Hello,

We make lithium pouch cells and want a finished product to sell them in. Please design a ready-to-fly mini quadcopter with prop guards and a camera, for children and first-time pilots. We plan 100,000 a year. It is a cheap product, so cost matters a great deal. Our lines do hand assembly with small screws and soldering, and our toolroom can take on tooling if that keeps the piece price down.

It has to run on our 3.7 V, 1,000 mAh cell: 48 × 25 × 10 mm, 22 g, good for 20 A. We would like ten minutes in the air. The battery must come out by hand, without tools, and must not go in the wrong way.

Ready to fly, it should weigh no more than 165 g and fit a 200 × 175 mm tray, 55 mm deep.

A hand that comes at it from the side must not touch a turning blade, and neither must a flat palm from above. Beginners land badly: 20 N upward on one corner must not break it. Owners must be able to change a propeller with one small screwdriver.

It should hold its height and place indoors by itself, and notice walls ahead and towards the sides. The pilot must be able to turn the camera in flight from level to straight down, within two seconds. A VGA picture is enough.

It will be kept in humid rooms, and nothing may work loose there.

Regards

The designer's answer:

**Twenty-two watts to stay up**

The cell holds 3.7 V × 1 Ah = 3.7 Wh. Ten minutes leaves 22 W for everything, so I start with the air.

I work to a take-off mass of 138.5 g, or 1.36 N. Four propellers of 63 mm sweep 0.0125 m², and the ideal hovering power is 1.36^1.5 / √(2 × 1.2 × 0.0125) = 9.2 W. With small motors I expect about a third of the battery's power to end up there, so hovering takes 28 W and lasts 7.9 minutes. That misses the target.

Larger propellers would help. If I fill the 200 mm tray, they grow to about 73 mm. The power falls to 28 × 63/73 = 24 W and the flight reaches 9.2 minutes, before I count the heavier frame. That still misses, and it lengthens the motor struts by 5 mm, where I have no strength to spare. I stay at 63 mm, will tell the customer about the shortfall and ask: will less than five minutes do, or may a larger cell take the craft over 165 g?

Each rotor is a bought size 1104 brushless outrunner of 8,500 rpm/V, driving its propeller directly. Hovering takes about 2.5 mN m at 15,000 rpm, which is the whole continuous rating. At 20,000 rpm the torque is 2.5 × (20/15)² = 4.4 mN m, against a peak of 4.5. I expect 0.55 N from each rotor, 2.2 N in all before the current is capped. That is 1.6 times my working weight and still 1.36 times the weight at the 165 g limit.

Four motors at 4.3 A and 0.9 A for the rest would make 18 A in a burst. The cell gives 20 A and the battery plug takes 15 A steadily and 30 A briefly, but the pack's protection may trip from 19 A. So the controller must cap the total at 16 A, which leaves 2.0 N, or 1.5 times my working weight.

**Where the body goes**

Four guarded rotors in a tight square leave no room between them for a pack nearly 70 mm long. Stacked on top, the 16 mm pack would bring the height to 42.5 + 16 = 58.5 mm, over the limit. So I part the rotors into a left and a right pair, 102 mm between axes, and run a fuselage 35.8 mm wide between them. Front and rear axes stand 74.5 mm apart, which lets their ducts merge.

A thin bumper hoop would be lighter than a duct, but the blades are up to about 6 mm deep and fingers would pass over or under it. A full duct wall closes the side, and it also serves as structure. Two moulded frames with 1 mm walls meet at 28.5 mm above the floor and form a shallow box around each duct. The motor leads run between them to the fuselage. The tips, at 31.4 mm radius, run in a throat of 33 mm.

Above the ducts go two web guards, one a side. They clear the blade tips by about 2 mm. Each has four snap hooks and one screw, so an owner can take it off and reach the two screws of a propeller. I make the guards in PC-ABS because it grows much as the ABS frame does. Nylon takes up water and would swell, and the hooks catch by only 0.7 mm.

**A bad landing on one corner**

The leg stands directly under the motor's axis, so three struts share the landing. Each takes 20/3 = 6.7 N over 24.4 mm, held at both ends: 6.7 × 24.4/2 = 81 N mm. A plain strut, 3.8 mm deep and about 1.33 mm wide, has a section modulus of 3.2 mm³, which gives 25 MPa. ABS yields at about 40 MPa, so it carries that.

The third strut is a broader channel that hides the three motor leads. Small tongues hold the leads in, and the openings above the tongues let the mould form them.

The frame around the struts worries me more. I estimate that the foot lifts 3 to 4 mm, and that local peaks at the frame screws pass the yield stress. Ribbed ties join the left and right ducts, and upright ribs stiffen the deck where each duct meets the fuselage. That deck is still the weak neck. It and the screw seats must grow thicker until 20 N stays below yield, which adds mass. In a flat landing four skids under the belly touch after 2.5 mm and relieve the legs.

**Turning the camera**

The natural place for a servo is on the camera's own axis. With the camera on the centre line, only about 9 mm is left on each side in the nose, and a 2 g servo is 14.5 mm long along its shaft. I put it 19 mm behind, with two equal cranks of 5 mm and a wire link.

The cranks start 45° above the link and finish 45° past upright. The lever is never shorter than 5 × sin 45° = 3.5 mm, so the link cannot lock. At 60° a second the full 90° takes 1.5 s. A light torsion spring keeps the play to one side. It takes up to 1.4 mN m of the servo's rated 5.

**Battery, boards and leads**

The pack slides in from the tail on rails and snaps into the belly. The belly ends on a slant, so two fingers can grip the pack. A lug on one side meets a guide if the pack is upside down, and the plug is keyed as well. Foam over the cell gives way as it swells. The case is flame-retardant ABS, and a small board inside holds a 25 A fuse and the protection circuit.

The flight board lies under the top cover with the motor drives, gyro and barometer. A video board in the belly takes the front camera and a second one that looks down to hold position. Both are bought VGA modules. Three infrared pairs look out of the nose. The ducts block the view straight to the sides, so the side pairs look 30° ahead of that.

Motor leads are soldered to the flight board's edges. Leads from the belly have spare loops, so the belly can lie beside the frame while it is plugged in. The front camera's ribbon has slack for the tilt.

**Making and assembling**

At 100,000 a year every plastic piece is injection moulded, apart from the films and foams, which are die cut. I shape the frames, belly and guards so that their tools open straight, without slides. This means draft on the walls, saddles that open upward for the camera's pivots, and a relief in the guard's rim above each hook.

Motors go into the lower frame first, then propellers, boards and lights. The motor leads are soldered while the waist is open. The upper frame and guards close it, then come the belly with its camera drive and the top cover. The airframe's closing screws all go in from below. The pack slides in last.

**Against the brief**

- Size: met, 180 × 155 × 47 mm over guards, nose and feet, for a tray of 200 × 175 × 55 mm.
- Mass: not yet shown. I work to 138.5 g, and adding up the pieces gives about 148 g. Both pass, but the finger ribs, thicker frames and stronger motors must fit into the 17 g that are left, so the changed craft must be weighed.
- Ten minutes: missed. 7.9 minutes at 138.5 g, about 7.2 at 148 g and 6.1 at the 165 g limit. A fifth of the charge kept for landing leaves 4.9 of those 6.1, and the finger ribs take more. With that fifth kept, ten minutes at 165 g need 36.4 W × 1/6 h / 0.8 = 7.6 Wh, a cell of about 45 g, and its extra 23 g is more than the 17 g I have left.
- Customer's cell: met for fit, 48 × 25 × 10 mm in a room of 48.3 × 25.8 × 12 mm. An 18 A burst would leave little below the 19 A at which the weakest protection parts may trip. A trip would drop the craft, so the controller must cap the total current at 16 A, at some cost in climb. The motors then get 15.1 of their 17.2 A and give about 8% less thrust. That is 1.25 times the weight at 165 g, before the finger ribs take their share, so climb and steering must be tested at the final mass.
- Battery by hand, one way only: met. A finger frees the latch with about 9 N. Upside down, the lug overlaps a guide by at least 0.8 mm; back to front, the plug's key meets a closed wall.
- Hand from the side: met by the closed duct wall and the guard's rim, which reach from 27.5 to 37 mm above the floor. The blades sweep about 29 to 35.3 mm.
- Flat palm from above: to be tested, since the guard bends. Against a single finger the guarding is missed: one can still pass between the spokes, or between the struts below. Ribs too close for a child's finger must fill both, at some cost in thrust and mass. I still have to work out their spacing and how to hold them stiff beside the fuselage, and to measure the lost thrust.
- 20 N on one corner: missed, since local peaks at the frame screws pass the yield stress. How thick the deck's neck and the screw seats must be is still to be worked out, then tested, and I have no margin there. The deck's neck may also creep under a lasting load from about 6 N.
- Propeller change: met for the tool. One guard screw and two propeller screws take the same small cross driver. The four hooks strain by up to 1.5 × 0.95 × 0.7/6.7² = 2.2%, a lot for repeated use, so their length must be worked out before release.
- Holding height and place: to be tested. The motors' continuous rating is missed, since hovering uses all of it at 138.5 g, about 7% more than that at 148 g and 19% more at 165 g, before the finger ribs' drag. It needs a motor with a continuous rating above all that, which may weigh more but must be no taller, or the blades come too near the guard. I can choose it once that drag is known, and its temperature must then be tested.
- Walls: to be tested. Straight to the side it is blind, so I will ask the customer whether 30° ahead of that will do. If not, more sensors must go outside the ducts.
- Camera: met, 90° in 1.5 s of the 2 s allowed, VGA.
- Humid rooms: to be tested on the guard hooks, the glued joints and the screws in plastic.
- Cost: not costed. Parts, tools and assembly must be priced before release.
- Ready to fly: not yet. The handset and charging lead aren't in the model and must be chosen.

The model that follows doesn't have the finger ribs, the thicker frames, the stronger motors or the 16 A cap yet. I hold back its release for these four, for the open points above and for the customer's answers on flight time and side walls.

design.py (build123d, millimetres) builds the pieces and their assembly, and ends with product, the parts list, where each made piece names the folder of its shop programs. Its other words: bodies: what moves as one, the first standing still; joins: how the copies of a body hold; joints: a tree, each at 0 in the pose drawn; after: joints that move first; holds_by: the pair that keeps a setting, or hand, or load; stops: copies that meet at the end of a range; loops: pins that close a linkage; followers: pushed along until they touch; springs: their two ends; cables: drawn only; order: each copy with the way it comes from, and how far; show: about six seconds of the product at work; comes_out: pulls right out; along: threaded on before the wire is fixed; in_place: wound, tied or threaded where it sits; limbs: a latch, tab or flap that bends as part of its piece; yearly: how many are made in a year; spec: the ratings, loads, sizes and flows of such a product; drives: what moves each axis; tools: tool points with their payload; balances: it walks, flies, swims or balances. Part 1 of 3:

FILE: design.py
"""Ducted mini quadcopter with a tilting camera. The nose points to -y."""
import functools
import math

from build123d import *


# ---- Mouldings and screws
WALL = 1.0
DRAFT, LEAST_DRAFT, UNDRAFTED = 1.0, 0.7, 3  # outer walls; ribs and core pins; the height that needs none
FIT = 0.1  # play a side between mouldings
SCREW_D, PILOT_D, CLEAR_D, BOSS_D = 1.4, 1.1, 1.6, 3.2
PILOT_DEPTH, LEAD_IN = 4.6, 0.2
PRESS = 0.04  # a plug is so much larger than its socket

BELLY_Z, UNDER_Z, DECK_Z, COVER_Z, HUMP_Z = 8, 27.5, 35, 43, 47
SPLIT_Z = UNDER_Z + WALL  # the two frames meet here
CEILING_Z = DECK_Z - WALL

# ---- Ducts
ROTOR_X, ROTOR_Y = 51, 37.25
DUCT_R, THROAT_R, LIP_R, LIP_DEPTH = 38, 33, 1.3, 2
BORE_R, BORE_WALL = 33.85, 1.1  # the lower frame's ring stands under the lip, between the upper frame's bosses
WAIST_R, DECK_EDGE = 2, 0.4
RING_SCREW_R, RING_BOSS_D = 36.5, 2.8
RING_SCREW_ANGLE, EAR_ANGLE = 135, 149
RIM_SCREW_R, RIM_SCREW_ANGLES = 37.4, (-20, 55)  # their bosses stand outside the light strip, under the guard's rim
WAIST_SCREW = (21, 15)
UPSTAND_Y0, UPSTAND_Y1, UPSTAND_H = 14, 57, 3.5  # ribs that stiffen the deck where a duct meets the fuselage, and locate the cover
DECK_LEDGE, CROSSBAR_Y, CROSSBAR_W, STUB_D = 2, -34.5, 5, 3.6
TIE_Y, TIE_W, TIE_NOTCH_W, TIE_NOTCH_H = 56, 4, 7, 1.5

# ---- Fuselage outline: corners of its left half, from tail to nose
HULL_X = 17.9
TAIL_Y, TAIL_CORNER, TAIL_SHOULDER_Y = 66, (14.9, 65.1), 60
NOSE_Y, NOSE_CORNER, NOSE_SHOULDER_Y, NOSE_BULGE = -78.8, (12.2, -77.7), -67, (15.6, -72.6)

# ---- Top cover
TOP_WALL, BEVEL_W, BEVEL_H = 1.5, 2.8, 3.2
RAMP_FOOT_Y, RAMP_HEAD_Y, RAMP_CROWN, RAMP_BLEND = -26.7, -40.3, 1.8, 1.2
DIMPLE_D, DIMPLE_FLOOR_R, DIMPLE_DEPTH, DIMPLE_PITCH, DIMPLE_ROWS, DIMPLE_Y = 3.3, 1.2, 0.6, 4.1, 14, 42.2
DIMPLE_EDGE_X, BUTTON_ROW_Y, LAST_DIMPLE = 8.9, -15.9, (7.2, -20.1)
BUTTON_Y, BUTTON_W, BUTTON_L, BUTTON_R = -17.4, 7.3, 8.7, 1.2
PANEL_Y, PANEL_W, PANEL_L, PANEL_R, PANEL_T = -57, 22, 33.8, 2.5, 0.5
TRIM_X, TRIM_Y, TRIM_W, TRIM_R = 13.8, 60.8, 3.2, 4.3
TRIM_INNER_X, TRIM_INNER_R, TRIM_TIP_Y = 11.3, 2.3, 32.5
TRIM_TIP_W = 1  # the tips end blunt
BAR_W, BAR_PITCH = 1, 2.2
TRIM_FLANGE, PIPE, PIPE_D = 0.8, (12.9, 40.5), 2
TOWERS = [((8.8, 48.5), COVER_Z - 7), ((12.5, -41.5), HUMP_Z - 7)]  # place and seat of the cover's screws
TOWER_D, TOWER_BORE, TOWER_TOP, TOWER_CUP = 5.9, 3.6, 1.2, 0.8
COVER_SCREW_D, COVER_PILOT_D, COVER_CLEAR_D, COVER_BOSS_D = 1.7, 1.35, 2, 3.6
STUD, STUD_D, STUD_H, TONGUE_W = (2.5, 2), 1.7, 1.8, 4  # the button's tongue and its studs
TONGUE_T, STEM_D, STEM_GAP = 1.2, 1.8, 0.4  # the gap keeps the stem off the switch at the worst tolerances

# ---- Guards, measured from the rotor's axis: u outboard, v away from the waist
GUARD_Z, GUARD_T, GUARD_FLAT_R, PLATE_T = 42.5, 3, 8, 1.2
RIM_R, RIM_W, RIM_H = 39.1, 1.1, 2
RIM_FROM, RIM_TO = -76, 123
WEB_R, WEB_W, WEB_FILLET, RIM_BLEND_ARC = 22.9, 1.3, 1.2, 11
SPOKES = [((-1.2, 0.8), 121, 1.8), ((0.5, 0), 36.6, 1.4), ((4.35, 0), -61, 1.4), ((-1.4, 1.1), -90, 1.4)]  # start, heading, width
PLATE_CORNER, PLATE_W, PLATE_L, PLATE_FILLET = (-1.6, -1.4), 6.9, 4.3, 3
BRIDGE_X0, BRIDGE_X1, BRIDGE_W, BRIDGE_NOTCH_R = 48.9, 66, 3.5, 0.9
HOOK_ANGLES, HOOK_WINDOW = (8, 110), 11
HOOK_R, HOOK_W, HOOK_BARB, HOOK_NOSE = 38.05, 5, 0.7, 1.9
GUARD_SCREW_X, CATCH_Z = 60, SPLIT_Z - 2 * FIT

# ---- Motor seats, struts and legs
SEAT_Z, SEAT_T, SEAT_R, SEAT_RIM_Z, SEAT_HOLE_D = 15.5, 1.2, 8, 17.4, 3.2
STRUT_ANGLES, STRUT_W, STRUT_H, STRUT_ROOT_Z, STRUT_TOP_Z = (0, 120), 1.4, 3.8, 18.2, 30
STRUT_KNEE_R, STRUT_ROOT_R, STRUT_FLARE = 32.4, 34.2, 1.2  # the struts keep their depth up to the duct, and flare into its wall
ARM_ANGLE, ARM_H = 240, 3.2
ARM_W, CHANNEL_W = 4.7, 2.8
ROOT_W, ROOT_R, SLOT_FROM, SLOT_TO = 5.7, 11.5, 4.5, 10.3
CLIPS, CLIP_WINDOW, CLIP_L, CLIP_REACH = ((14.3, 1), (28, -1)), 4, 2, 1.9  # radius and side of each wire clip
WIRE_HOLE, WIRE_HOLE_W, WIRE_HOLE_L = (30, 0), 6.5, 8.5
LEG_TOP_D, LEG_FOOT_D, CLIP_ROOM = 3.8, 2.8, 1  # the leg stands under the motor's axis, so that all three struts share a landing
FIN_T, FIN_DRAFT, FIN_KNEE, FIN_R = 0.9, 0.6, (5.5, 9.5), 20

# ---- Motor, size 1104: two M1.4 holes 7 apart in the bell
BELL_R, MOTOR_H, BASE_R, BASE_H, SHAFT_D, SHAFT_OUT = 7, 11.5, 6.5, 2, 1.5, 4
MOTOR_SCREW_R, PROP_SCREW_R, BELL_TOP = 3.3, 3.5, 1.6
PROP_Z = SEAT_Z + MOTOR_H

# ---- Propeller. Blade rows: radius, leading edge, trailing edge, height, pitch angle, thickness
HUB_R, HUB_H, HUB_BORE_D, HUB_BORE_DEPTH = 5.3, 8.3, 2.6, 3.8
PROP_HEAD_D, SHOULDER_D, SHOULDER_HOLE_D = 2.4, 1.8, 1.95
HUB_SEAT_Z, SHOULDER_L = HUB_H - HUB_BORE_DEPTH, 4.4  # a screw's head nips the hub by 0.1, then its shoulder seats on the bell and takes the rest of the torque
HUB_WAIST, HUB_POCKET_R, HUB_POCKET_D = 5, 3.1, 2.8
# The blades stand nearly level, so that they keep their height over the struts as they spin
BLADE = [(3.5, 2.6, -2.6, 4.9, 33, 1.7), (9, 4.9, -5.1, 5.05, 29, 1.4), (14, 6.1, -6.2, 5.2, 24, 1.2),
         (19, 6.3, -6.1, 5.35, 20, 1.1), (24.5, 5.8, -5.4, 5.5, 16, 1), (32, 4.8, -4.3, 5.7, 13, 0.9)]
BLADE_EDGE, BLADE_CAMBER = 0.7, 0.04
BLADE_TIP = [(26.5, 6.4), (29.7, 4.3), (31.1, 1.6), (31.3, -1.5), (30.8, -5.5)]

# ---- Light rings
LIGHT_R0, LIGHT_R1, LIGHT_H = 33.3, 37, 3
LIGHT_FROM, STRIP_FROM, STRIP_TO, STRIP_D = -92, -83, 129, 1.8  # the channel pinches the soft strip
LIGHT_EXIT_X, LIGHT_EXIT_W, LIGHT_SCREW_X, LIGHT_BOSS_Z = 53.5, 2.8, 56, 33

# ---- Boards: centre, size and level of the underside
BOARD_T, THIN_BOARD_T, BOARD_R, BOARD_HOLE_D = 1.0, 0.8, 2, 1.6
FLIGHT_Y, FLIGHT_W, FLIGHT_L, FLIGHT_Z = 8, 28, 70, 30.8
FLIGHT_SCREWS = [(11.3, -24), (11.3, 35.5)]
VIDEO_Y, VIDEO_W, VIDEO_L, VIDEO_Z, VIDEO_SCREW_X = -21.7, 30, 23, 14, 12.5
SENSOR_BACK_Y, SENSOR_INSET, SENSOR_Z, SENSOR_SCREW = -60, 2.2, 31, (11, -64.5)
VISOR_Y, BAFFLE_W, BAFFLE_L, BAFFLE_T = -60.5, 1.5, 4, 2
SIDE_BAFFLE, SIDE_AIM = (12, -71.9), 30  # the side sensors look out of the nose's corners, so far ahead of abeam, past the ducts
SWITCH_W, SWITCH_BODY_H, SWITCH_H, SWITCH_TRAVEL = 4.5, 2.8, 3.8, 0.25
BAROMETER, BARO_FOAM_W, BARO_FOAM_T, BARO_WELL_D = (9, 28), 7.5, 2, 4.4
PLATE_WINDOWS = [(-19, 17, 20), (12, 17, 22), (37, 14, 16), (-42, 14, 16)]  # centre, width, length

# ---- Connectors: middle of the mouth, on the board's face
MOTOR_LAND, PHASE_PITCH, MOTOR_LEAD_D = (10.45, 9.4), 2.82, 0.85  # the middle one of a motor's three solder lands
LIGHT_PORT, SENSOR_PORT_Y, SENSOR_PORT_BACK_Y = (10.8, 0), -26.6, -62
SERVO_PORT, LINK_PORT, VIDEO_PORT = (-4, -23), (3.6, -23), (10.7, -32.8)
BATTERY_PAD, DOWN_PORT_Y = (2.4, -12.8), -18
RIBBON_PORT_Y, RIBBON_PORT_H = -29.6, 3.9  # an upright socket, open to the top behind the servo
RADIO_ANTENNA, WIFI_ANTENNA, CELL_TABS = (-7, 41.5), (5.4, -13.2), ((-5.6, 8.3), (5.6, 8.3))
THERMISTOR_LAND = (0.9, 8.7)
SIGNAL_PITCH, SIGNAL_SIZE = 1, (2, 4.25, 2.9)  # JST SH: added width, depth, height
PLUG_GRIP, CORE_BEND_R = 2, 1.8
SPARE_X, SPARE_Y, SPARE_H = 10, -9.5, 4

# ---- Belly
BELLY_BEVEL, CHIN_Y, CHIN_ANGLE = 2.5, -66, 25
SILL_Y, STERN_ANGLE = 46, 36  # the belly ends on a slant, which bares the pack's tail for two fingers
SKID_X, SKID_Y, SKID_Z, SKID_L, SKID_T = 13.3, (-52, 35), 2.5, (12, 6), 1.2  # in a hard landing the skids meet the floor before the struts yield
EAR_T, EAR_D = 1.5, 3.6
NOTCH_X, NOTCH_Y, RIBBON_W, RIBBON_SILL_Z = 6.7, -57.5, 8, 23.5
VENT_X, VENT_W, VENT_L, DOWN_CAMERA_Y = (6.8, 9.2), 1.2, 14, -26.5

# ---- Camera and its tilt drive
TILT_Y, TILT_Z, TILT_RANGE = -67.5, 19, 90
BARREL_R, BARREL_X, BARREL_WALL, PIVOT_D, PIVOT_FLAT = 8, 6.5, 1.1, 3.6, 1.4
CAMERA_W, CAMERA_BASE, LENS_D, LENS_L, LENS_FRONT = 8, 2.5, 6, 3, 7.2
CRADLE_PEGS, PEG_D, RIBBON_ANGLE = [(3.7, 4.7), (1.5, -5.8)], 1.6, -30
SERVO_Y, SERVO_L, SERVO_W, SERVO_NOSE = -48.5, 16, 8, 4.2
SERVO_X0, SERVO_X1, SERVO_TAB_X, SERVO_TAB = -8, 6.5, 2.5, 2.8
STRAP_Y, STRAP_W, STRAP_X = -38.7, 4, (-10, 8.5)
STRAP_PAD_L, STRAP_PAD_T, STRAP_GAP = 12, 1, 0.7
CRANK_R, CRANK_ANGLE, CRANK_X0, CRANK_X1, CRANK_T, CRANK_HUB_D = 5, 45, 8.2, 11.2, 1.2, 5.8
CRANK_PRESS = 0.08  # a crank is so much tighter than its shaft and flat
LINK_D, LINK_BEND_R, LINK_TAIL, LINK_HOLE_D, LINK_CHAMFER = 0.9, 1.35, 1.5, 1, 0.15
LINK_L, SHAFT_END_X = SERVO_Y - TILT_Y, CRANK_X1 - CRANK_T
# A torsion spring on the right pivot, 0.7 to 1.4 mN m, keeps pivots, link and gears against one side of their play
SPRING_WIRE, SPRING_R, SPRING_TURNS, SPRING_PITCH, SPRING_PRELOAD = 0.25, 2.5, 5, 0.35, 90
SPRING_X, SPRING_LEG, SPRING_TANG, TANG_BEND, TANG_BEND_R = -11.3, 7, 3.2, 115, 0.5
PIVOT_END_X, PIVOT_SLOT_W, PIVOT_SLOT_DEPTH, SPRING_POST_Z = -11.5, 1, 2.3, 13.5

# ---- Battery pack
PACK_W, PACK_Y0, PACK_Y1, PACK_Z0, PACK_SEAM_Z, PACK_Z1, PACK_R, PACK_EDGE = 28, -4, 65.5, 9.7, 17, 25.7, 2, 0.8
CELL_W, CELL_L, CELL_T, CELL_Y0, CELL_RIB, TAB_GAP = 25, 48, 10, 11.7, 2, 1.2
PAD_W, PAD_L, PAD_T, PAD_R = 16, 30, 3, 0.5
SHIELD_W, SHIELD_L, SHIELD_T = 22, 46, 0.5
THERMISTOR_W, THERMISTOR_L, THERMISTOR_T, THERMISTOR_Y = 3, 5, 0.5, 17.5
GRIP_X, GRIP_Y, GRIP_D = 13.9, (55.8, 59.8, 63.8), 2
LUG_Y, LUG_L, LUG_W, LUG_H = 7, 6, 1.6, 1.4  # upside down, this lug meets the first guide of the bay
PACK_BOARD_W, PACK_BOARD_L, PACK_POST, PACK_REAR_POST = 25, 13, (10.3, 7.9), (10.3, 62.5)
WELL_W, WELL_D, WELL_FLOOR = 5.2, 3.2, 1.5
PLUG_W, PLUG_H, PLUG_L, SOCKET_L, PIN_D, PIN_PITCH, PIN_L = 9, 4, 3.8, 7, 2, 5, 4.5
KEY_W, KEY_H, KEY_L, SENSE_PIN_D, SENSE_PIN_Z = 1.4, 1, 5.5, 1, -1  # the key is longer than the pins; the third pin is the thermistor's
BULKHEAD_Y, BUTTRESS_X, BUTTRESS_L = -6, 10.5, 5.4
LATCH_W, LATCH_T, LATCH_ROOT_Y, LATCH_TIP_Y, LATCH_CATCH, LATCH_FLAT = 10, 1.5, 26, 41, 1.2, 2.5
LATCH_PLAY, LATCH_WINDOW, LATCH_ANGLE, CELL_RIB_X = 0.4, 11, 5.5, 7.5
BAY_PLAY, RAIL_X, GUIDE_Y, LOW_GUIDE_Z, RAMP_ANGLE = 0.3, 12, (4, 22, 39), 14.5, 22
PACK_BOARD_Y = PACK_Y0 + WALL + 2 * FIT + PACK_BOARD_L / 2
CELL_Z = PACK_Z0 + WALL + CELL_RIB
PLUG_Y, PLUG_Z = PACK_Y0 - 2 * FIT, PACK_SEAM_Z + PLUG_H / 2

UP = (Align.CENTER, Align.CENTER, Align.MIN)


def lean(height, angle=DRAFT):
    """How far a drafted wall steps back over its height."""
    return abs(height) * math.tan(math.radians(angle))


def polar(r, angle, centre=(0, 0)):
    return centre[0] + r * math.cos(math.radians(angle)), centre[1] + r * math.sin(math.radians(angle))


def both(x, y):
    return [(x, y), (-x, y)]


def four(x, y):
    return [(x, y), (-x, y), (-x, -y), (x, -y)]


def level(z):
    return Plane.XY.offset(z)


def across(y):
    """The upright plane at y, drawn in x and z; it faces the nose."""
    return Plane.XZ.offset(-y)


ROTOR = (ROTOR_X, ROTOR_Y)
ROTORS = four(*ROTOR)
RING_SCREW = polar(RING_SCREW_R, RING_SCREW_ANGLE, ROTOR)
EAR_SCREW = polar(RING_SCREW_R, EAR_ANGLE, ROTOR)
RIM_SCREW_PLACES = [polar(RIM_SCREW_R, angle, ROTOR) for angle in RIM_SCREW_ANGLES]
RIM_SCREWS = [p for place in RIM_SCREW_PLACES for p in four(*place)]
RING_SCREWS = four(*RING_SCREW) + RIM_SCREWS
BELLY_SCREWS = four(*EAR_SCREW) + four(*WAIST_SCREW)
FLIGHT_POSTS = [p for place in FLIGHT_SCREWS for p in both(*place)]
STRAP_POSTS, STRAP_Z = [(x, STRAP_Y) for x in STRAP_X], TILT_Z + SERVO_W / 2 + STRAP_GAP
STRUT_SLOPE = (STRUT_TOP_Z - STRUT_ROOT_Z) / (BORE_R - SEAT_R)


def posts(points, root_z, tip_z, d):
    """Drafted round posts, d across at their tips."""
    radii = (d / 2 + lean(tip_z - root_z), d / 2)
    with BuildPart() as part:
        with Locations(*[(x, y, min(root_z, tip_z)) for x, y in points]):
            Cone(*(radii if tip_z > root_z else radii[::-1]), abs(tip_z - root_z), align=UP)
    return part.part


def pins(points, mouth_z, end_z, d, lead_in=0.0, draft=0.0):
    """Round pins and plain holes, with a chamfer at the mouth."""
    depth = abs(end_z - mouth_z)
    with BuildPart() as part:
        with Locations(*[Plane((x, y, mouth_z), z_dir=(0, 0, end_z - mouth_z)).location for x, y in points]):
            if draft:
                Cone(d / 2 + lean(depth / 2, draft), d / 2 - lean(depth / 2, draft), depth, align=UP)
            else:
                Cylinder(d / 2, depth, align=UP)
            if lead_in:
                Cone(d / 2 + lead_in, d / 2, lead_in, align=UP)
    return part.part


def pilots(points, mouth_z, end_z, d=PILOT_D):
    """Cored holes for screws and shafts; the deep ones have draft."""
    return pins(points, mouth_z, end_z, d, LEAD_IN, LEAST_DRAFT if abs(end_z - mouth_z) > UNDRAFTED else 0)


def ribs(points, root_z, tip_z, width, length, draft=LEAST_DRAFT):
    """Drafted ribs, width by length at their tips."""
    grow = 2 * lean(tip_z - root_z, draft)
    with BuildPart() as part:
        for point in points:
            for z, more in ((root_z, grow), (tip_z, 0)):
                with BuildSketch(level(z)), Locations(point):
                    Rectangle(width + more, length + more)
            loft(ruled=True)
    return part.part


def rails(y1, root_z, tip_z):
    """Two rails of the battery bay, which run out in a ramp at y1."""
    ramp = abs(tip_z - root_z) / math.tan(math.radians(RAMP_ANGLE))
    with BuildPart() as part:
        with BuildSketch(Plane.YZ.offset(RAIL_X)):
            Polygon((PACK_Y0, root_z), (y1, root_z), (y1 - ramp, tip_z), (PACK_Y0, tip_z), align=None)
        extrude(amount=WALL / 2, both=True)
        mirror(about=Plane.YZ)
    return part.part


def ring(section, start=0, end=360):
    """A section of (radius, z) corners, turned about z."""
    with BuildPart() as part:
        with BuildSketch(Plane.XZ.rotated((0, 0, start))):
            Polygon(*section, align=None)
        revolve(axis=Axis.Z, revolution_arc=end - start)
    return part.part


def band(r0, r1, z0, z1, start=0, end=360):
    return ring([(r0, z0), (r1, z0), (r1, z1), (r0, z1)], start, end)


def at_ducts(shape):
    """What is drawn about the rear left rotor's axis, at all four ducts."""
    with BuildPart() as part:
        with Locations(ROTOR):
            add(shape)
        mirror(about=Plane.XZ)
        mirror(about=Plane.YZ)
    return part.part


@functools.cache
def hull(inset=0.0):
    """The fuselage seen from above."""
    with BuildSketch() as outline:
        with BuildLine():
            ThreePointArc(TAIL_CORNER, (0, TAIL_Y), both(*TAIL_CORNER)[1])
            ThreePointArc(NOSE_CORNER, (0, NOSE_Y), both(*NOSE_CORNER)[1])
            for side in (0, 1):
                Polyline([both(*p)[side] for p in (TAIL_CORNER, (HULL_X, TAIL_SHOULDER_Y), (HULL_X, NOSE_SHOULDER_Y))])
                ThreePointArc(*[both(*p)[side] for p in ((HULL_X, NOSE_SHOULDER_Y), NOSE_BULGE, NOSE_CORNER)])
        make_face()
        if inset:
            offset(amount=-inset, kind=Kind.INTERSECTION)
    return outline.sketch


def stack(outline, steps):
    """A body through an outline at (z, inset) steps."""
    with BuildPart() as part:
        for z, inset in steps:
            with BuildSketch(level(z)):
                add(outline(inset))
        loft(ruled=True)
    return part.part


@functools.cache
def frame_outline(inset=0.0):
    """Ducts, waist and fuselage seen from above."""
    notch_x = ROTOR_X + math.sqrt((DUCT_R + WAIST_R) ** 2 - ROTOR_Y**2)
    with BuildSketch() as outline:
        Polygon((notch_x, 0), *ROTORS[:2], (-notch_x, 0), *ROTORS[2:], align=None)
        with Locations(*both(notch_x, 0)):
            Circle(WAIST_R + inset, mode=Mode.SUBTRACT)
        with Locations(*ROTORS):
            Circle(DUCT_R - inset)
        add(hull(inset))
    return outline.sketch


# ---------------------------------------------------------------- Frames
def visor_space(play=0.0):
    """The notch in the nose that the visor fills."""
    with BuildPart() as part:
        with BuildSketch(Plane.YZ):
            back = VISOR_Y - play
            Polygon((NOSE_Y - WALL, SPLIT_Z), (back, SPLIT_Z), (back - lean(CEILING_Z - SPLIT_Z, 3), CEILING_Z), (NOSE_Y - WALL, CEILING_Z), align=None)
        extrude(amount=HULL_X + WALL, both=True)
    return part.part


@functools.cache
def upper_room():
    return stack(frame_outline, [(SPLIT_Z, WALL), (CEILING_Z, WALL + lean(CEILING_Z - SPLIT_Z))])


@functools.cache
def make_upper_frame():
    top = lean(DECK_Z - DECK_EDGE - SPLIT_Z)
    with BuildPart() as lip:
        with BuildSketch(Plane.XZ) as section:
            Polygon((0, SPLIT_Z), (THROAT_R, SPLIT_Z), (THROAT_R, DECK_Z), (BORE_R + WALL, DECK_Z), (BORE_R + WALL, COVER_Z), (0, COVER_Z), align=None)
            fillet(section.vertices().sort_by_distance((THROAT_R, DECK_Z, 0))[0], LIP_R)
        revolve(axis=Axis.Z)
    with BuildPart() as frame:
        add(stack(frame_outline, [(SPLIT_Z, 0), (DECK_Z - DECK_EDGE, top), (DECK_Z, top + DECK_EDGE)]))
        add(posts(RIM_SCREWS, SPLIT_Z, DECK_Z, BOSS_D - 2 * FIT))
        add(upper_room(), mode=Mode.SUBTRACT)
        with Locations(*ROTORS):
            add(band(THROAT_R - WALL, THROAT_R + BORE_WALL, DECK_Z - LIP_DEPTH, CEILING_Z))
            add(lip.part, mode=Mode.SUBTRACT)
        # opening under the cover, with a crossbar and two ties that join the roots of the left and right ducts
        with BuildSketch(level(CEILING_Z)):
            add(hull(DECK_LEDGE))
            with Locations((0, CROSSBAR_Y)):
                Rectangle(2 * HULL_X, CROSSBAR_W, mode=Mode.SUBTRACT)
            with GridLocations(0, 2 * TIE_Y - TIE_W + 2 * WALL, 1, 2):
                Rectangle(2 * HULL_X, TIE_W, mode=Mode.SUBTRACT)
        extrude(amount=WALL, mode=Mode.SUBTRACT)
        add(ribs([(0, TIE_Y), (0, -TIE_Y)], CEILING_Z, SPLIT_Z, 2 * HULL_X - WALL, WALL))
        add(ribs([(0, -TIE_Y)], SPLIT_Z, SPLIT_Z + TIE_NOTCH_H, TIE_NOTCH_W, 2 * WALL), mode=Mode.SUBTRACT)  # for the sensor's lead
        add(ribs(four(HULL_X - 1.5 * WALL - FIT, (UPSTAND_Y0 + UPSTAND_Y1) / 2), CEILING_Z, DECK_Z + UPSTAND_H, 0.9 * WALL, UPSTAND_Y1 - UPSTAND_Y0))
        # a rib on the crossbar leads the melt from the sprue's stub to both sides
        add(ribs([(0, CROSSBAR_Y)], DECK_Z, DECK_Z + UPSTAND_H / 2, 2 * (HULL_X - 1.5 * WALL), 2 * WALL))
        add(posts([(0, CROSSBAR_Y)], DECK_Z, DECK_Z + UPSTAND_H, STUB_D))
        add(visor_space(), mode=Mode.SUBTRACT)
        # screw bosses
        with BuildPart():
            add(posts(four(*RING_SCREW) + four(*EAR_SCREW), CEILING_Z, SPLIT_Z, RING_BOSS_D))
            add(posts(RIM_SCREWS, CEILING_Z, SPLIT_Z, BOSS_D - FIT))
            add(stack(frame_outline, [(SPLIT_Z, WALL / 2), (CEILING_Z, WALL / 2)]), mode=Mode.INTERSECT)
        add(posts(four(*WAIST_SCREW), CEILING_Z, SPLIT_Z, BOSS_D))
        add(pilots(RING_SCREWS + BELLY_SCREWS, SPLIT_Z, CEILING_Z), mode=Mode.SUBTRACT)
        add(pins(both(GUARD_SCREW_X, 0), DECK_Z, CEILING_Z, BOSS_D + 2 * FIT, LEAD_IN), mode=Mode.SUBTRACT)
    return frame.part


def strut_top(r):
    return STRUT_ROOT_Z + (r - SEAT_R) * STRUT_SLOPE


def along_arm(r0, r1, width, top, bottom, side=0.0, draft=0.0):
    """A bar along the broad strut, from radius r0 to r1; top and bottom are depths under the strut's back."""
    with BuildPart() as part:
        with BuildSketch(Plane.YZ.offset(r0)), Locations((side, strut_top(r0) - (top + bottom) / 2)):
            Trapezoid(width, bottom - top, 90 - draft) if draft else Rectangle(width, bottom - top)
        extrude(amount=math.hypot(1, STRUT_SLOPE) * (r1 - r0), dir=(1, 0, STRUT_SLOPE))
    return part.part


def arm_channel():
    """The way of the motor leads under the broad strut and through the duct's wall."""
    return along_arm(SEAT_R - WALL, BORE_R + BORE_WALL + FIT, CHANNEL_W, WALL, ARM_H + WALL)


def leg_fin(edge):
    """A drafted fin that rises from the foot along its edge of (radius, z) corners, up to the seat's floor."""
    with BuildPart() as fin:
        with BuildSketch(Plane.XZ):
            Polygon((0, WALL), (LEG_FOOT_D / 2 - FIT, WALL), *edge, (0, SEAT_Z - WALL / 2), align=None)
        extrude(amount=STRUT_W, both=True)
        add(ribs([(0, 0)], strut_top(FIN_R), 0, 4 * FIN_R, FIN_T, FIN_DRAFT), mode=Mode.INTERSECT)
    return fin.part


@functools.cache
def motor_pod():
    """Duct wall, motor seat, three struts and leg, about the rotor's axis."""
    wall_top, floor_z = DECK_Z - LIP_DEPTH - 2 * FIT, SEAT_Z - SEAT_T
    step = lean(wall_top - SPLIT_Z)
    knee_z, flare_r = strut_top(STRUT_KNEE_R) - STRUT_H, STRUT_KNEE_R + STRUT_FLARE / 2
    with BuildPart() as strut:
        for r, bottom, width in ((SEAT_R - WALL / 2, strut_top(SEAT_R) - STRUT_H, STRUT_W), (STRUT_KNEE_R, knee_z, STRUT_W),
                                 (flare_r, knee_z + STRUT_FLARE / 2, STRUT_W + STRUT_FLARE / 2), (STRUT_ROOT_R, UNDER_Z, STRUT_W + 2 * STRUT_FLARE)):
            with BuildSketch(Plane.YZ.offset(r)), Locations((0, (strut_top(r) + bottom) / 2)):
                Trapezoid(width, strut_top(r) - bottom, 90 - DRAFT)
        loft(ruled=True)
    with BuildPart() as arm:
        add(along_arm(SEAT_R - 0.7 * WALL, BORE_R + WALL / 2, ARM_W, 0, ARM_H, draft=DRAFT))
        add(along_arm(SEAT_R - 0.7 * WALL, ROOT_R, ROOT_W, 0, ARM_H, draft=DRAFT))
    with BuildPart() as pod:
        add(ring([(BORE_R, UNDER_Z), (BORE_R + BORE_WALL, UNDER_Z), (BORE_R + BORE_WALL, SPLIT_Z), (BORE_R + BORE_WALL - step, wall_top), (BORE_R + lean(wall_top - UNDER_Z), wall_top)]))
        add(posts([(0, 0)], SEAT_Z - SEAT_T, SEAT_RIM_Z, 2 * SEAT_R))
        for angle in STRUT_ANGLES:
            add(strut.part, rotation=(0, 0, angle))
        add(arm.part, rotation=(0, 0, ARM_ANGLE))
        add(pins([(0, 0)], SEAT_Z, UNDER_Z, 2 * (SEAT_R - WALL)), mode=Mode.SUBTRACT)
        # leg, with a fin under each strut; the one under the broad strut ends at the leads' slot
        Cone(LEG_FOOT_D / 2, LEG_TOP_D / 2, floor_z, align=UP)
        for angle in STRUT_ANGLES:
            add(leg_fin([FIN_KNEE, (FIN_R, strut_top(FIN_R) - STRUT_H + 2 * FIT), (SEAT_R - WALL / 2, SEAT_Z - WALL / 2)]), rotation=(0, 0, angle))
        add(leg_fin([(SLOT_FROM - FIT, floor_z)]), rotation=(0, 0, ARM_ANGLE))
        # motor screws and room for the shaft's clip
        add(pins([(0, 0)], SEAT_Z, SEAT_Z - CLIP_ROOM, SEAT_HOLE_D), mode=Mode.SUBTRACT)
        add(pins([polar(MOTOR_SCREW_R, ARM_ANGLE + 60 + 120 * k) for k in range(3)], SEAT_Z, SEAT_Z - SEAT_T, CLEAR_D), mode=Mode.SUBTRACT)
    return pod.part


@functools.cache
def lead_way():
    """Slot at the seat, channel and clip windows of the broad strut, less the clips."""
    with BuildPart() as way:
        add(arm_channel())
        with BuildSketch(level(SEAT_Z - SEAT_T - WALL)), Locations(((SLOT_FROM + SLOT_TO) / 2, 0)):
            Rectangle(SLOT_TO - SLOT_FROM, CHANNEL_W)
        extrude(amount=UNDER_Z - SEAT_Z)
        with BuildSketch(level(UNDER_Z - WALL)), Locations((BORE_R + BORE_WALL + FIT, 0)):
            Rectangle(4 * WALL, CHANNEL_W, align=(Align.MIN, Align.CENTER))
        extrude(amount=2 * WALL)
        for r, side in CLIPS:
            add(along_arm(r - CLIP_WINDOW / 2, r + CLIP_WINDOW / 2, CHANNEL_W, -WALL, WALL))
            add(along_arm(r - CLIP_L / 2, r + CLIP_L / 2, CLIP_REACH, ARM_H - WALL, ARM_H, side * (CHANNEL_W - CLIP_REACH) / 2), mode=Mode.SUBTRACT)
    with BuildPart() as turned:
        add(way.part, rotation=(0, 0, ARM_ANGLE))
    return turned.part


def tower_bores():
    with BuildPart() as part:
        for place, seat_z in TOWERS:
            add(posts(both(*place), UNDER_Z, seat_z - TOWER_TOP, TOWER_BORE))
    return part.part


@functools.cache
def make_lower_frame():
    bay_roof, pivot_r = PACK_Z1 + BAY_PLAY, PIVOT_D / 2 + 2 * FIT
    with BuildPart() as frame:
        with BuildSketch(level(UNDER_Z)):
            add(frame_outline())
            with Locations(*ROTORS):
                Circle(BORE_R + WALL / 2, mode=Mode.SUBTRACT)
            add(hull())
            with Locations(*RIM_SCREWS):
                Circle(BOSS_D / 2)
            for y, width, length in PLATE_WINDOWS:
                with Locations((0, y)):
                    RectangleRounded(width, length, BOARD_R, mode=Mode.SUBTRACT)
            with Locations(*both(*WIRE_HOLE)):
                RectangleRounded(WIRE_HOLE_W, WIRE_HOLE_L, WALL, mode=Mode.SUBTRACT)
        extrude(amount=WALL)
        add(at_ducts(motor_pod()))
        add(at_ducts(lead_way()), mode=Mode.SUBTRACT)
        for angle in HOOK_ANGLES:  # notches for the guards' hooks
            add(at_ducts(band(DUCT_R - HOOK_BARB - 2 * FIT, RIM_R, UNDER_Z, SPLIT_Z, angle - HOOK_WINDOW / 2, angle + HOOK_WINDOW / 2)), mode=Mode.SUBTRACT)
        # towers for the cover's screws
        for place, seat_z in TOWERS:
            add(posts(both(*place), SPLIT_Z, seat_z + TOWER_CUP, TOWER_D))
            add(pins(both(*place), seat_z + TOWER_CUP, seat_z, COVER_BOSS_D + 4 * FIT, LEAD_IN), mode=Mode.SUBTRACT)
            add(pins(both(*place), seat_z, seat_z - TOWER_TOP, COVER_CLEAR_D), mode=Mode.SUBTRACT)
        add(tower_bores(), mode=Mode.SUBTRACT)
        # bosses of the flight and sensor boards, and of the screws that hold the light rings until the frames are closed
        for places, top in ((FLIGHT_POSTS, FLIGHT_Z), (both(*SENSOR_SCREW), SENSOR_Z), (both(LIGHT_SCREW_X, 0), LIGHT_BOSS_Z)):
            add(posts(places, SPLIT_Z, top, BOSS_D))
            add(pilots(places, top, UNDER_Z), mode=Mode.SUBTRACT)
        add(pins(RING_SCREWS + BELLY_SCREWS, UNDER_Z, SPLIT_Z, CLEAR_D), mode=Mode.SUBTRACT)
        add(pins(both(GUARD_SCREW_X, 0), UNDER_Z, SPLIT_Z, BOSS_D), mode=Mode.SUBTRACT)
        # roof rails of the battery bay, and the fork that holds the battery plug
        add(rails(TAIL_CORNER[1] - WALL, UNDER_Z, bay_roof))
        add(ribs([(0, BULKHEAD_Y)], UNDER_Z, PACK_SEAM_Z, PLUG_W + 6 * WALL, WALL))
        add(ribs(both(PLUG_W / 2 + 2.5 * WALL, BULKHEAD_Y - WALL), UNDER_Z, PACK_SEAM_Z, WALL, 3 * WALL))
        add(ribs([(0, BULKHEAD_Y)], PACK_SEAM_Z, PACK_SEAM_Z + PLUG_H + 2 * FIT, PLUG_W + 3 * FIT, 2 * WALL), mode=Mode.SUBTRACT)
        add(ribs([(0, BULKHEAD_Y)], PLUG_Z, PACK_SEAM_Z + PLUG_H + WALL + 2 * FIT, KEY_W + 4 * FIT, 2 * WALL), mode=Mode.SUBTRACT)  # for the plug's key
        # prongs that close the camera's saddles
        add(ribs(both(NOTCH_X + 0.7 * WALL, TILT_Y), UNDER_Z, TILT_Z + pivot_r, WALL, PIVOT_D))
    return frame.part


@functools.cache
def make_sensor_visor():
    step = lean(CEILING_Z - SPLIT_Z)
    with BuildPart() as visor:
        add(stack(hull, [(SPLIT_Z, 0), (CEILING_Z, step)]))
        add(stack(hull, [(SPLIT_Z + WALL, WALL + 2 * step), (CEILING_Z, WALL + step)]), mode=Mode.SUBTRACT)
        add(visor_space(FIT), mode=Mode.INTERSECT)
        with BuildSketch(level(SPLIT_Z)), Locations((0, VISOR_Y)):
            RectangleRounded(2 * SENSOR_SCREW[0] - 2 * BOSS_D, 2 * (VISOR_Y - NOSE_Y - 4 * WALL), BOARD_R)
        extrude(amount=WALL, mode=Mode.SUBTRACT)
        add(pins(both(*SENSOR_SCREW), SPLIT_Z, SPLIT_Z + WALL, BOSS_D + 4 * FIT), mode=Mode.SUBTRACT)
    return visor.part


# ---------------------------------------------------------------- Top cover
@functools.cache
def canopy(depth=0.0):
    """A low back, a crowned ramp and the hump: the cover's outside at depth 0, the room in it at 1."""
    wall, roof = depth * WALL, depth * TOP_WALL
    knee_drop = BEVEL_H + 0.45 * wall

    def steps(top):
        side = wall + lean(top - knee_drop - DECK_Z)
        return [(DECK_Z, wall), (top - knee_drop, side), (top - roof, side + BEVEL_W * (knee_drop - roof) / BEVEL_H)]

    def section(y, rise):
        """The ramp's section at y, where it has made that share of its rise."""
        top = COVER_Z + rise * (HUMP_Z - COVER_Z)
        flank = [(HULL_X - inset, z) for z, inset in steps(top)]
        with BuildSketch(across(y)) as outline:
            with BuildLine():
                Polyline(*flank[::-1], *[(-x, z) for x, z in flank])
                Spline(flank[-1], (0, top - roof + rise * RAMP_CROWN), both(*flank[-1])[1])
            make_face()
        return outline.sketch

    back_y, blend_rise = RAMP_FOOT_Y + RAMP_BLEND, RAMP_BLEND / (RAMP_FOOT_Y - RAMP_HEAD_Y)
    foot = [section(back_y, 0), section(RAMP_FOOT_Y, blend_rise / 4), section(RAMP_FOOT_Y - RAMP_BLEND, blend_rise)]
    with BuildPart() as body:
        loft(foot)
        loft([foot[-1], section(RAMP_HEAD_Y, 1)], ruled=True)
        split(bisect_by=level(HUMP_Z - roof), keep=Keep.BOTTOM)
        for y, top, keep in ((back_y, COVER_Z, Keep.BOTTOM), (RAMP_HEAD_Y, HUMP_Z, Keep.TOP)):
            with BuildPart():
                add(stack(hull, steps(top)))
                split(bisect_by=across(y), keep=keep)
    return body.part


def trim_outline(grow=0.0, bars=True):
    """The U of the tail light, which three bars of the cover cross."""
    inner_y = TRIM_Y - TRIM_W
    with BuildSketch() as outline:
        half = [(TRIM_X, TRIM_Y), (TRIM_X, TRIM_TIP_Y), (TRIM_X - TRIM_TIP_W, TRIM_TIP_Y), (TRIM_INNER_X, inner_y)]
        Polygon(*half[::-1], *[(-x, y) for x, y in half], align=None)
        fillet(outline.vertices().group_by(Axis.Y)[-1], TRIM_R)
        fillet(outline.vertices().filter_by_position(Axis.Y, inner_y - FIT, inner_y + FIT), TRIM_INNER_R)
        if grow:
            offset(amount=grow)
        if bars:
            with Locations((0, TRIM_Y)), GridLocations(BAR_PITCH, 0, 3, 1):
                Rectangle(BAR_W - 2 * grow, 4 * TRIM_W, mode=Mode.SUBTRACT)
    return outline.sketch


def dimple():
    """A round mouth, and three flanks down to a triangle that points to the nose."""
    corners = (30, 150, 270)
    with BuildPart() as part:
        with BuildSketch(level(-DIMPLE_DEPTH)):
            Polygon(*[polar(DIMPLE_FLOOR_R, angle) for angle in corners], align=None)
        with BuildSketch():
            with BuildLine():
                for angle in corners:
                    CenterArc((0, 0), DIMPLE_D / 2, angle, 120)
            make_face()
        loft(ruled=True)
    return part.part


def dimple_places():
    short = [0, DIMPLE_PITCH, -DIMPLE_PITCH, DIMPLE_EDGE_X, -DIMPLE_EDGE_X]
    long = [(k - 2.5) * DIMPLE_PITCH for k in range(6)]
    field = [(x, DIMPLE_Y - row * DIMPLE_PITCH) for row in range(DIMPLE_ROWS) for x in (long if row % 2 else short)]
    return field + [(x, BUTTON_ROW_Y) for x in long if abs(x) > BUTTON_W / 2] + both(*LAST_DIMPLE)


@functools.cache
def make_top_cover():
    ceiling = COVER_Z - TOP_WALL
    with BuildPart() as cover:
        add(canopy())
        add(canopy(1), mode=Mode.SUBTRACT)
        for (place, seat_z), top in zip(TOWERS, (COVER_Z, HUMP_Z)):
            add(posts(both(*place), top - TOP_WALL, seat_z, COVER_BOSS_D))
            add(pilots(both(*place), seat_z, top - TOP_WALL, COVER_PILOT_D), mode=Mode.SUBTRACT)
        add(pins(both(*STUD), ceiling, ceiling - STUD_H, STUD_D - 2 * FIT))
        with BuildSketch(level(HUMP_Z)), Locations((0, PANEL_Y)):
            RectangleRounded(PANEL_W + 4 * FIT, PANEL_L + 4 * FIT, PANEL_R + 2 * FIT)
        extrude(amount=-PANEL_T, mode=Mode.SUBTRACT)
        with BuildSketch(level(COVER_Z)):
            add(trim_outline(FIT / 2))
            with Locations((0, BUTTON_Y)):
                RectangleRounded(BUTTON_W, BUTTON_L, BUTTON_R)
        extrude(amount=-TOP_WALL, mode=Mode.SUBTRACT)
        with Locations(*[(x, y, COVER_Z) for x, y in dimple_places()]):
            add(dimple(), mode=Mode.SUBTRACT)
    return cover.part


@functools.cache
def make_tail_light():
    ceiling = COVER_Z - TOP_WALL
    with BuildPart() as guide:
        with BuildSketch(level(ceiling)):
            add(trim_outline(-FIT / 2))
        extrude(amount=TOP_WALL)
        with BuildSketch(level(ceiling)):
            add(trim_outline(TRIM_FLANGE, bars=False))
        extrude(amount=-WALL)
        # two light pipes stand over the lamps of the flight board
        add(posts(both(*PIPE), ceiling - WALL, FLIGHT_Z + BOARD_T + 1.5 * WALL, PIPE_D))
    return guide.part


@functools.cache
def make_power_button():
    ceiling = COVER_Z - TOP_WALL
    with BuildPart() as button:
        with BuildSketch(level(ceiling)), Locations((0, BUTTON_Y)):
            RectangleRounded(BUTTON_W - 4 * FIT, BUTTON_L - 4 * FIT, BUTTON_R - 2 * FIT)
        extrude(amount=TOP_WALL)
        chamfer(button.edges().group_by(Axis.Z)[-1], LEAD_IN)
        # flange, spring tongue and its foot
        with BuildSketch(level(ceiling)):
            with Locations((0, BUTTON_Y)):
                RectangleRounded(BUTTON_W + WALL, BUTTON_L + WALL, BUTTON_R)
            with Locations((0, (BUTTON_Y + STUD[1]) / 2)):
                Rectangle(TONGUE_W, STUD[1] - BUTTON_Y)
            with Locations((0, STUD[1])):
                SlotCenterToCenter(2 * STUD[0], TONGUE_W)
            with Locations(*both(*STUD)):
                Circle(STUD_D / 2, mode=Mode.SUBTRACT)
        extrude(amount=-TONGUE_T)
        # the cap is cored out round its stem
        with BuildSketch(level(ceiling - TONGUE_T)), Locations((0, BUTTON_Y)):
            RectangleRounded(BUTTON_W - 2.6 * WALL, BUTTON_L - 2.6 * WALL, WALL / 2)
        extrude(amount=TOP_WALL, mode=Mode.SUBTRACT)
        add(posts([(0, BUTTON_Y)], COVER_Z - TONGUE_T, FLIGHT_Z + BOARD_T + SWITCH_H + STEM_GAP, STEM_D))
    return button.part


def make_nose_panel():
    with BuildPart() as panel:
        with BuildSketch():
            RectangleRounded(PANEL_W, PANEL_L, PANEL_R)
        extrude(amount=PANEL_T)
    return panel.part


# ---------------------------------------------------------------- Guards and light rings
def dome(top, bottom):
    """A layer of the guard's dome, between two depths under its back."""
    edge = RIM_R - RIM_W / 2
    with BuildPart() as part:
        with BuildSketch(Plane.XZ):
            with BuildLine():
                Polyline((GUARD_FLAT_R, GUARD_Z - top), (0, GUARD_Z - top), (0, GUARD_Z - bottom), (GUARD_FLAT_R, GUARD_Z - bottom))
                for depth in (top, bottom):
                    TangentArc((GUARD_FLAT_R, GUARD_Z - depth), (edge, DECK_Z + RIM_H - FIT - depth), tangent=(1, 0))
                Line((edge, DECK_Z + RIM_H - FIT - top), (edge, DECK_Z + RIM_H - FIT - bottom))
            make_face()
        revolve(axis=Axis.Z)
    return part.part


def guard_web():
    """Hub plate, spokes and ring seen from above."""
    with BuildSketch() as web:
        with Locations(PLATE_CORNER):
            Rectangle(PLATE_W, PLATE_L, align=(Align.MIN, Align.MIN))
        for start, heading, width in SPOKES:
            with Locations(Location(start, heading)):
                Rectangle(RIM_R + WALL, width, align=(Align.MIN, Align.CENTER))
        fillet([v for v in web.vertices() if math.hypot(v.X, v.Y) < GUARD_FLAT_R], PLATE_FILLET)
        with BuildSketch():
            Circle(WEB_R + WEB_W / 2)
            Circle(WEB_R - WEB_W / 2, mode=Mode.SUBTRACT)
        fillet([v for v in web.vertices() if abs(math.hypot(v.X, v.Y) - WEB_R) < WEB_W], WEB_FILLET)
        # the two outer spokes blend into the rim
        rim = RIM_R - RIM_W + FIT
        with BuildSketch():
            for _, heading, _ in SPOKES[1:3]:
                Polygon((0, 0), polar(2 * RIM_R, heading - RIM_BLEND_ARC), polar(2 * RIM_R, heading + RIM_BLEND_ARC), align=None)
            Circle(RIM_R, mode=Mode.INTERSECT)
            Circle(rim, mode=Mode.SUBTRACT)
        Circle(RIM_R - FIT, mode=Mode.INTERSECT)
        on_rim = [v for v in web.vertices() if abs(math.hypot(v.X, v.Y) - rim) < FIT]
        fillet([v for v in on_rim if any(abs(math.degrees(math.atan2(v.Y, v.X)) - heading) < RIM_BLEND_ARC - 1 for _, heading, _ in SPOKES[1:3])], WEB_FILLET)
    return web.sketch


def guard_hook():
    """A snap hook that hangs from the rim and catches under the upper frame's skirt."""
    catch_z, barb = CATCH_Z, DUCT_R - HOOK_BARB
    tip_z, step = catch_z - HOOK_NOSE, lean(DECK_Z - catch_z, LEAST_DRAFT)
    with BuildPart() as hook:
        add(ring([(HOOK_R + step, DECK_Z), (HOOK_R, catch_z), (barb, catch_z), (barb, catch_z - HOOK_NOSE / 3), (HOOK_R + FIT, tip_z), (RIM_R - 2 * step, tip_z), (RIM_R - step / 4, DECK_Z)], -10, 10))
        with BuildSketch(Plane.YZ), Locations((0, (DECK_Z + tip_z) / 2)):
            Trapezoid(HOOK_W, DECK_Z - tip_z, 90 - 2 * DRAFT, rotation=180)
        extrude(amount=2 * RIM_R, mode=Mode.INTERSECT)
    return hook.part


def hook_window():
    """The relief in the rim through which the mould reaches a hook's barb."""
    catch_z, top_z, half = CATCH_Z, DECK_Z + RIM_H, HOOK_WINDOW / 2
    return ring([(DUCT_R - WALL, DECK_Z), (HOOK_R + lean(DECK_Z - catch_z, LEAST_DRAFT), DECK_Z), (HOOK_R + lean(top_z - catch_z, DRAFT), top_z), (DUCT_R - WALL, top_z)], -half, half)


@functools.cache
def make_guard():
    with BuildPart() as half:
        with BuildSketch(level(DECK_Z)):
            add(guard_web())
        extrude(amount=GUARD_Z - DECK_Z + WALL)
        add(dome(0, GUARD_T), mode=Mode.INTERSECT)
        # the hub plate is cored out from below
        with BuildSketch(level(GUARD_Z - PLATE_T)), Locations((PLATE_CORNER[0] + PLATE_W / 2, PLATE_CORNER[1] + PLATE_L / 2)):
            RectangleRounded(PLATE_W - 2 * WALL, PLATE_L - 2 * WALL, WALL)
        extrude(amount=-GUARD_T, mode=Mode.SUBTRACT)
        with BuildSketch(Plane.XZ.rotated((0, 0, RIM_FROM))) as section:
            with Locations((RIM_R, DECK_Z)):
                Rectangle(RIM_W, RIM_H, align=(Align.MAX, Align.MIN))
            chamfer(section.vertices().group_by(Axis.Y)[-1].sort_by(Axis.X)[-1], DECK_EDGE)
        revolve(axis=Axis.Z, revolution_arc=RIM_TO - RIM_FROM)
        for angle in HOOK_ANGLES:
            add(hook_window(), rotation=(0, 0, angle), mode=Mode.SUBTRACT)
            add(guard_hook(), rotation=(0, 0, angle))
    with BuildPart() as guard:
        with Locations(ROTOR):
            add(half.part)
        # the bridge across the waist
        with BuildSketch(Plane.YZ.offset(BRIDGE_X0)) as section:
            with Locations((0, DECK_Z)):
                Rectangle(BRIDGE_W, RIM_H + 2 * FIT, align=(Align.CENTER, Align.MIN))
            fillet(section.vertices().group_by(Axis.Y)[-1], RIM_H / 2)
        extrude(amount=BRIDGE_X1 - BRIDGE_X0)
        add(pins([(BRIDGE_X1 + FIT, 0)], DECK_Z, GUARD_Z, 2 * BRIDGE_NOTCH_R), mode=Mode.SUBTRACT)
        split(bisect_by=Plane.XZ, keep=Keep.BOTTOM)
        mirror(about=Plane.XZ)
        add(posts([(GUARD_SCREW_X, 0)], DECK_Z, UNDER_Z, BOSS_D - 2 * FIT))
        add(pilots([(GUARD_SCREW_X, 0)], UNDER_Z, DECK_Z), mode=Mode.SUBTRACT)
    return guard.part


def light_channel():
    """The channel for the strips, and the way out for their leads."""
    floor = UNDER_Z - LIGHT_H + WALL
    with BuildPart() as channel:
        with Locations(ROTOR):
            add(band(LIGHT_R0 + WALL, LIGHT_R1 - WALL, floor, UNDER_Z, -90, STRIP_TO + 1))
        mirror(about=Plane.XZ)
        with Locations((LIGHT_EXIT_X, 0, floor)):
            Box(5 * WALL, LIGHT_EXIT_W, LIGHT_H - WALL, align=(Align.MAX, Align.CENTER, Align.MIN))
    return channel.part


def strut_notch():
    """The gap in the channel's inner wall that a strut's root stands in."""
    with BuildPart() as notch, Locations((LIGHT_R0 + WALL / 2, 0, UNDER_Z - LIGHT_H + WALL)):
        Box(2 * WALL, STRUT_W + 2 * STRUT_FLARE + 4 * FIT, LIGHT_H - WALL, align=UP)
    return notch.part


@functools.cache
def make_light_ring():
    bottom = UNDER_Z - LIGHT_H
    with BuildPart() as light:
        with Locations(ROTOR):
            add(band(LIGHT_R0, LIGHT_R1, bottom, UNDER_Z, LIGHT_FROM, RING_SCREW_ANGLE))
        add(pins([RING_SCREW], bottom, UNDER_Z, EAR_D))
        add(pins(RIM_SCREW_PLACES, bottom, UNDER_Z, BOSS_D))
        for angle in STRUT_ANGLES:
            with Locations(ROTOR):
                add(strut_notch(), rotation=(0, 0, angle), mode=Mode.SUBTRACT)
        with BuildSketch(level(bottom)):
            Polygon((ROTOR_X - WALL, 0), (GUARD_SCREW_X, 0), (GUARD_SCREW_X, 2 * WALL), (ROTOR_X - WALL, WALL), align=None)
        extrude(amount=LIGHT_H)
        mirror(about=Plane.XZ)
        add(pins([(GUARD_SCREW_X, 0)], bottom, UNDER_Z, EAR_D + WALL / 2))
        add(light_channel(), mode=Mode.SUBTRACT)
        add(pins([(GUARD_SCREW_X, 0), (LIGHT_SCREW_X, 0), *((x, y) for x, y in RING_SCREWS if x > 0)], bottom, UNDER_Z, CLEAR_D), mode=Mode.SUBTRACT)
    return light.part

# ---------------------------------------------------------------- Propellers
def camber(row, v):
    """Height of a blade's middle surface, v ahead of its centre line."""
    _, lead, trail, height, angle, _ = row
    return height + v * math.tan(math.radians(angle)) + BLADE_CAMBER * (lead - v) * (v - trail) * 4 / (lead - trail)


@functools.cache
def blade():
    """One blade along x, which cuts toward +y."""
    with BuildPart() as part:
        for row in BLADE:
            r, lead, trail, *_, thick = row
            with BuildSketch(Plane.YZ.offset(r)):
                with BuildLine():
                    for way in (0.5, -0.5):
                        Spline(*[(v, camber(row, v) + way * t) for v, t in ((lead, BLADE_EDGE), ((lead + trail) / 2, thick), (trail, BLADE_EDGE))])
                    for v in (lead, trail):
                        Line((v, camber(row, v) - BLADE_EDGE / 2), (v, camber(row, v) + BLADE_EDGE / 2))
                make_face()
        loft()
        with BuildSketch():
            with BuildLine():
                Spline(*BLADE_TIP)
                Polyline(BLADE_TIP[-1], (THROAT_R, BLADE_TIP[-1][1]), (THROAT_R, BLADE_TIP[0][1]), BLADE_TIP[0])
            make_face()
        extrude(amount=2 * HUB_H, mode=Mode.SUBTRACT)
    return part.part


BLADE_ANGLES = (30, 150, 270)


@functools.cache
def make_propeller_ccw():
    screws = both(PROP_SCREW_R, 0)
    with BuildPart() as propeller:
        add(posts([(0, 0)], HUB_WAIST, HUB_H, 2 * HUB_R))
        chamfer(propeller.edges().group_by(Axis.Z)[-1], LEAD_IN)
        add(posts([(0, 0)], HUB_WAIST, 0, 2 * HUB_R))
        for angle in BLADE_ANGLES:
            add(blade(), rotation=(0, 0, angle))
        add(pilots([(0, 0)], 0, SHAFT_OUT + WALL, SHAFT_D), mode=Mode.SUBTRACT)
        add(pins(screws, HUB_H, HUB_SEAT_Z, HUB_BORE_D, draft=LEAST_DRAFT), mode=Mode.SUBTRACT)
        add(pins(screws, 0, HUB_SEAT_Z, SHOULDER_HOLE_D, draft=LEAST_DRAFT), mode=Mode.SUBTRACT)
        add(posts([(0, HUB_POCKET_R), (0, -HUB_POCKET_R)], 0, HUB_H - 1.5 * WALL, HUB_POCKET_D - 2 * FIT), mode=Mode.SUBTRACT)
    return propeller.part


def make_propeller_cw():
    with BuildPart() as propeller:
        mirror(make_propeller_ccw(), about=Plane.YZ)
    return propeller.part


# ---------------------------------------------------------------- Belly
def camera_notch(wall=0.0):
    """The open slot for the camera; with a wall, the cheeks round it."""
    with BuildPart() as part:
        for z in (BELLY_Z - WALL, UNDER_Z):
            grow = wall + lean(UNDER_Z - z)
            with BuildSketch(level(z)), Locations((0, NOTCH_Y + grow)):
                RectangleRounded(2 * (NOTCH_X + grow), NOTCH_Y - NOSE_Y + 5 * WALL, WALL / 2 + wall, align=(Align.CENTER, Align.MAX))
        loft(ruled=True)
    return part.part


@functools.cache
def tub(wall=0.0):
    """The belly's outer body; with a wall, the room in it."""
    knee_z = BELLY_Z + BELLY_BEVEL + 0.45 * wall
    side = wall + lean(UNDER_Z - knee_z)
    with BuildPart() as body:
        add(stack(hull, [(BELLY_Z + wall, side + knee_z - BELLY_Z - wall), (knee_z, side), (UNDER_Z, wall)]))
        chin = Plane((0, CHIN_Y, BELLY_Z), z_dir=(0, *polar(1, 90 - CHIN_ANGLE)))
        split(bisect_by=chin.offset(wall), keep=Keep.TOP)
        add(camera_notch(wall), mode=Mode.SUBTRACT)
    return body.part


STERN = Plane((0, SILL_Y, BELLY_Z), x_dir=(1, 0, 0), z_dir=(0, *polar(1, -STERN_ANGLE)))


def bay_guides():
    """Side guides with a ramp at the mouth. The left ones stay under the pack's lug; the right ones stand in its way."""
    floor, guide_x = BELLY_Z + WALL, PACK_W / 2 + BAY_PLAY
    ramp_y = GUIDE_Y[-1] + WALL / 2
    with BuildPart() as guides:
        for side, top in ((1, LOW_GUIDE_Z), (-1, PACK_Z1 - 2 * WALL)):
            add(ribs([(side * (guide_x + 2 * WALL), y) for y in GUIDE_Y], floor, top, 4 * WALL - 2 * FIT, 0.9 * WALL))
        with BuildPart():
            for z, back in ((floor, FIT), (LOW_GUIDE_Z - WALL / 2, 2 * FIT)):
                x0, x1 = guide_x + back, HULL_X - WALL / 2
                with BuildSketch(level(z)):
                    Polygon((x0, GUIDE_Y[-1]), (x1, GUIDE_Y[-1]), (x1, ramp_y + (x1 - x0) / math.tan(math.radians(RAMP_ANGLE))), (x0, ramp_y), align=None)
            loft(ruled=True)
            mirror(about=Plane.YZ)
    return guides.part


def skids():
    with BuildPart() as part:
        for place in (p for y in SKID_Y for p in both(SKID_X, y)):
            for z, length in zip((BELLY_Z, SKID_Z), SKID_L):
                with BuildSketch(level(z)), Locations(place):
                    RectangleRounded(SKID_T + 2 * lean(z - SKID_Z), length, SKID_T / 3)
            loft(ruled=True)
    return part.part
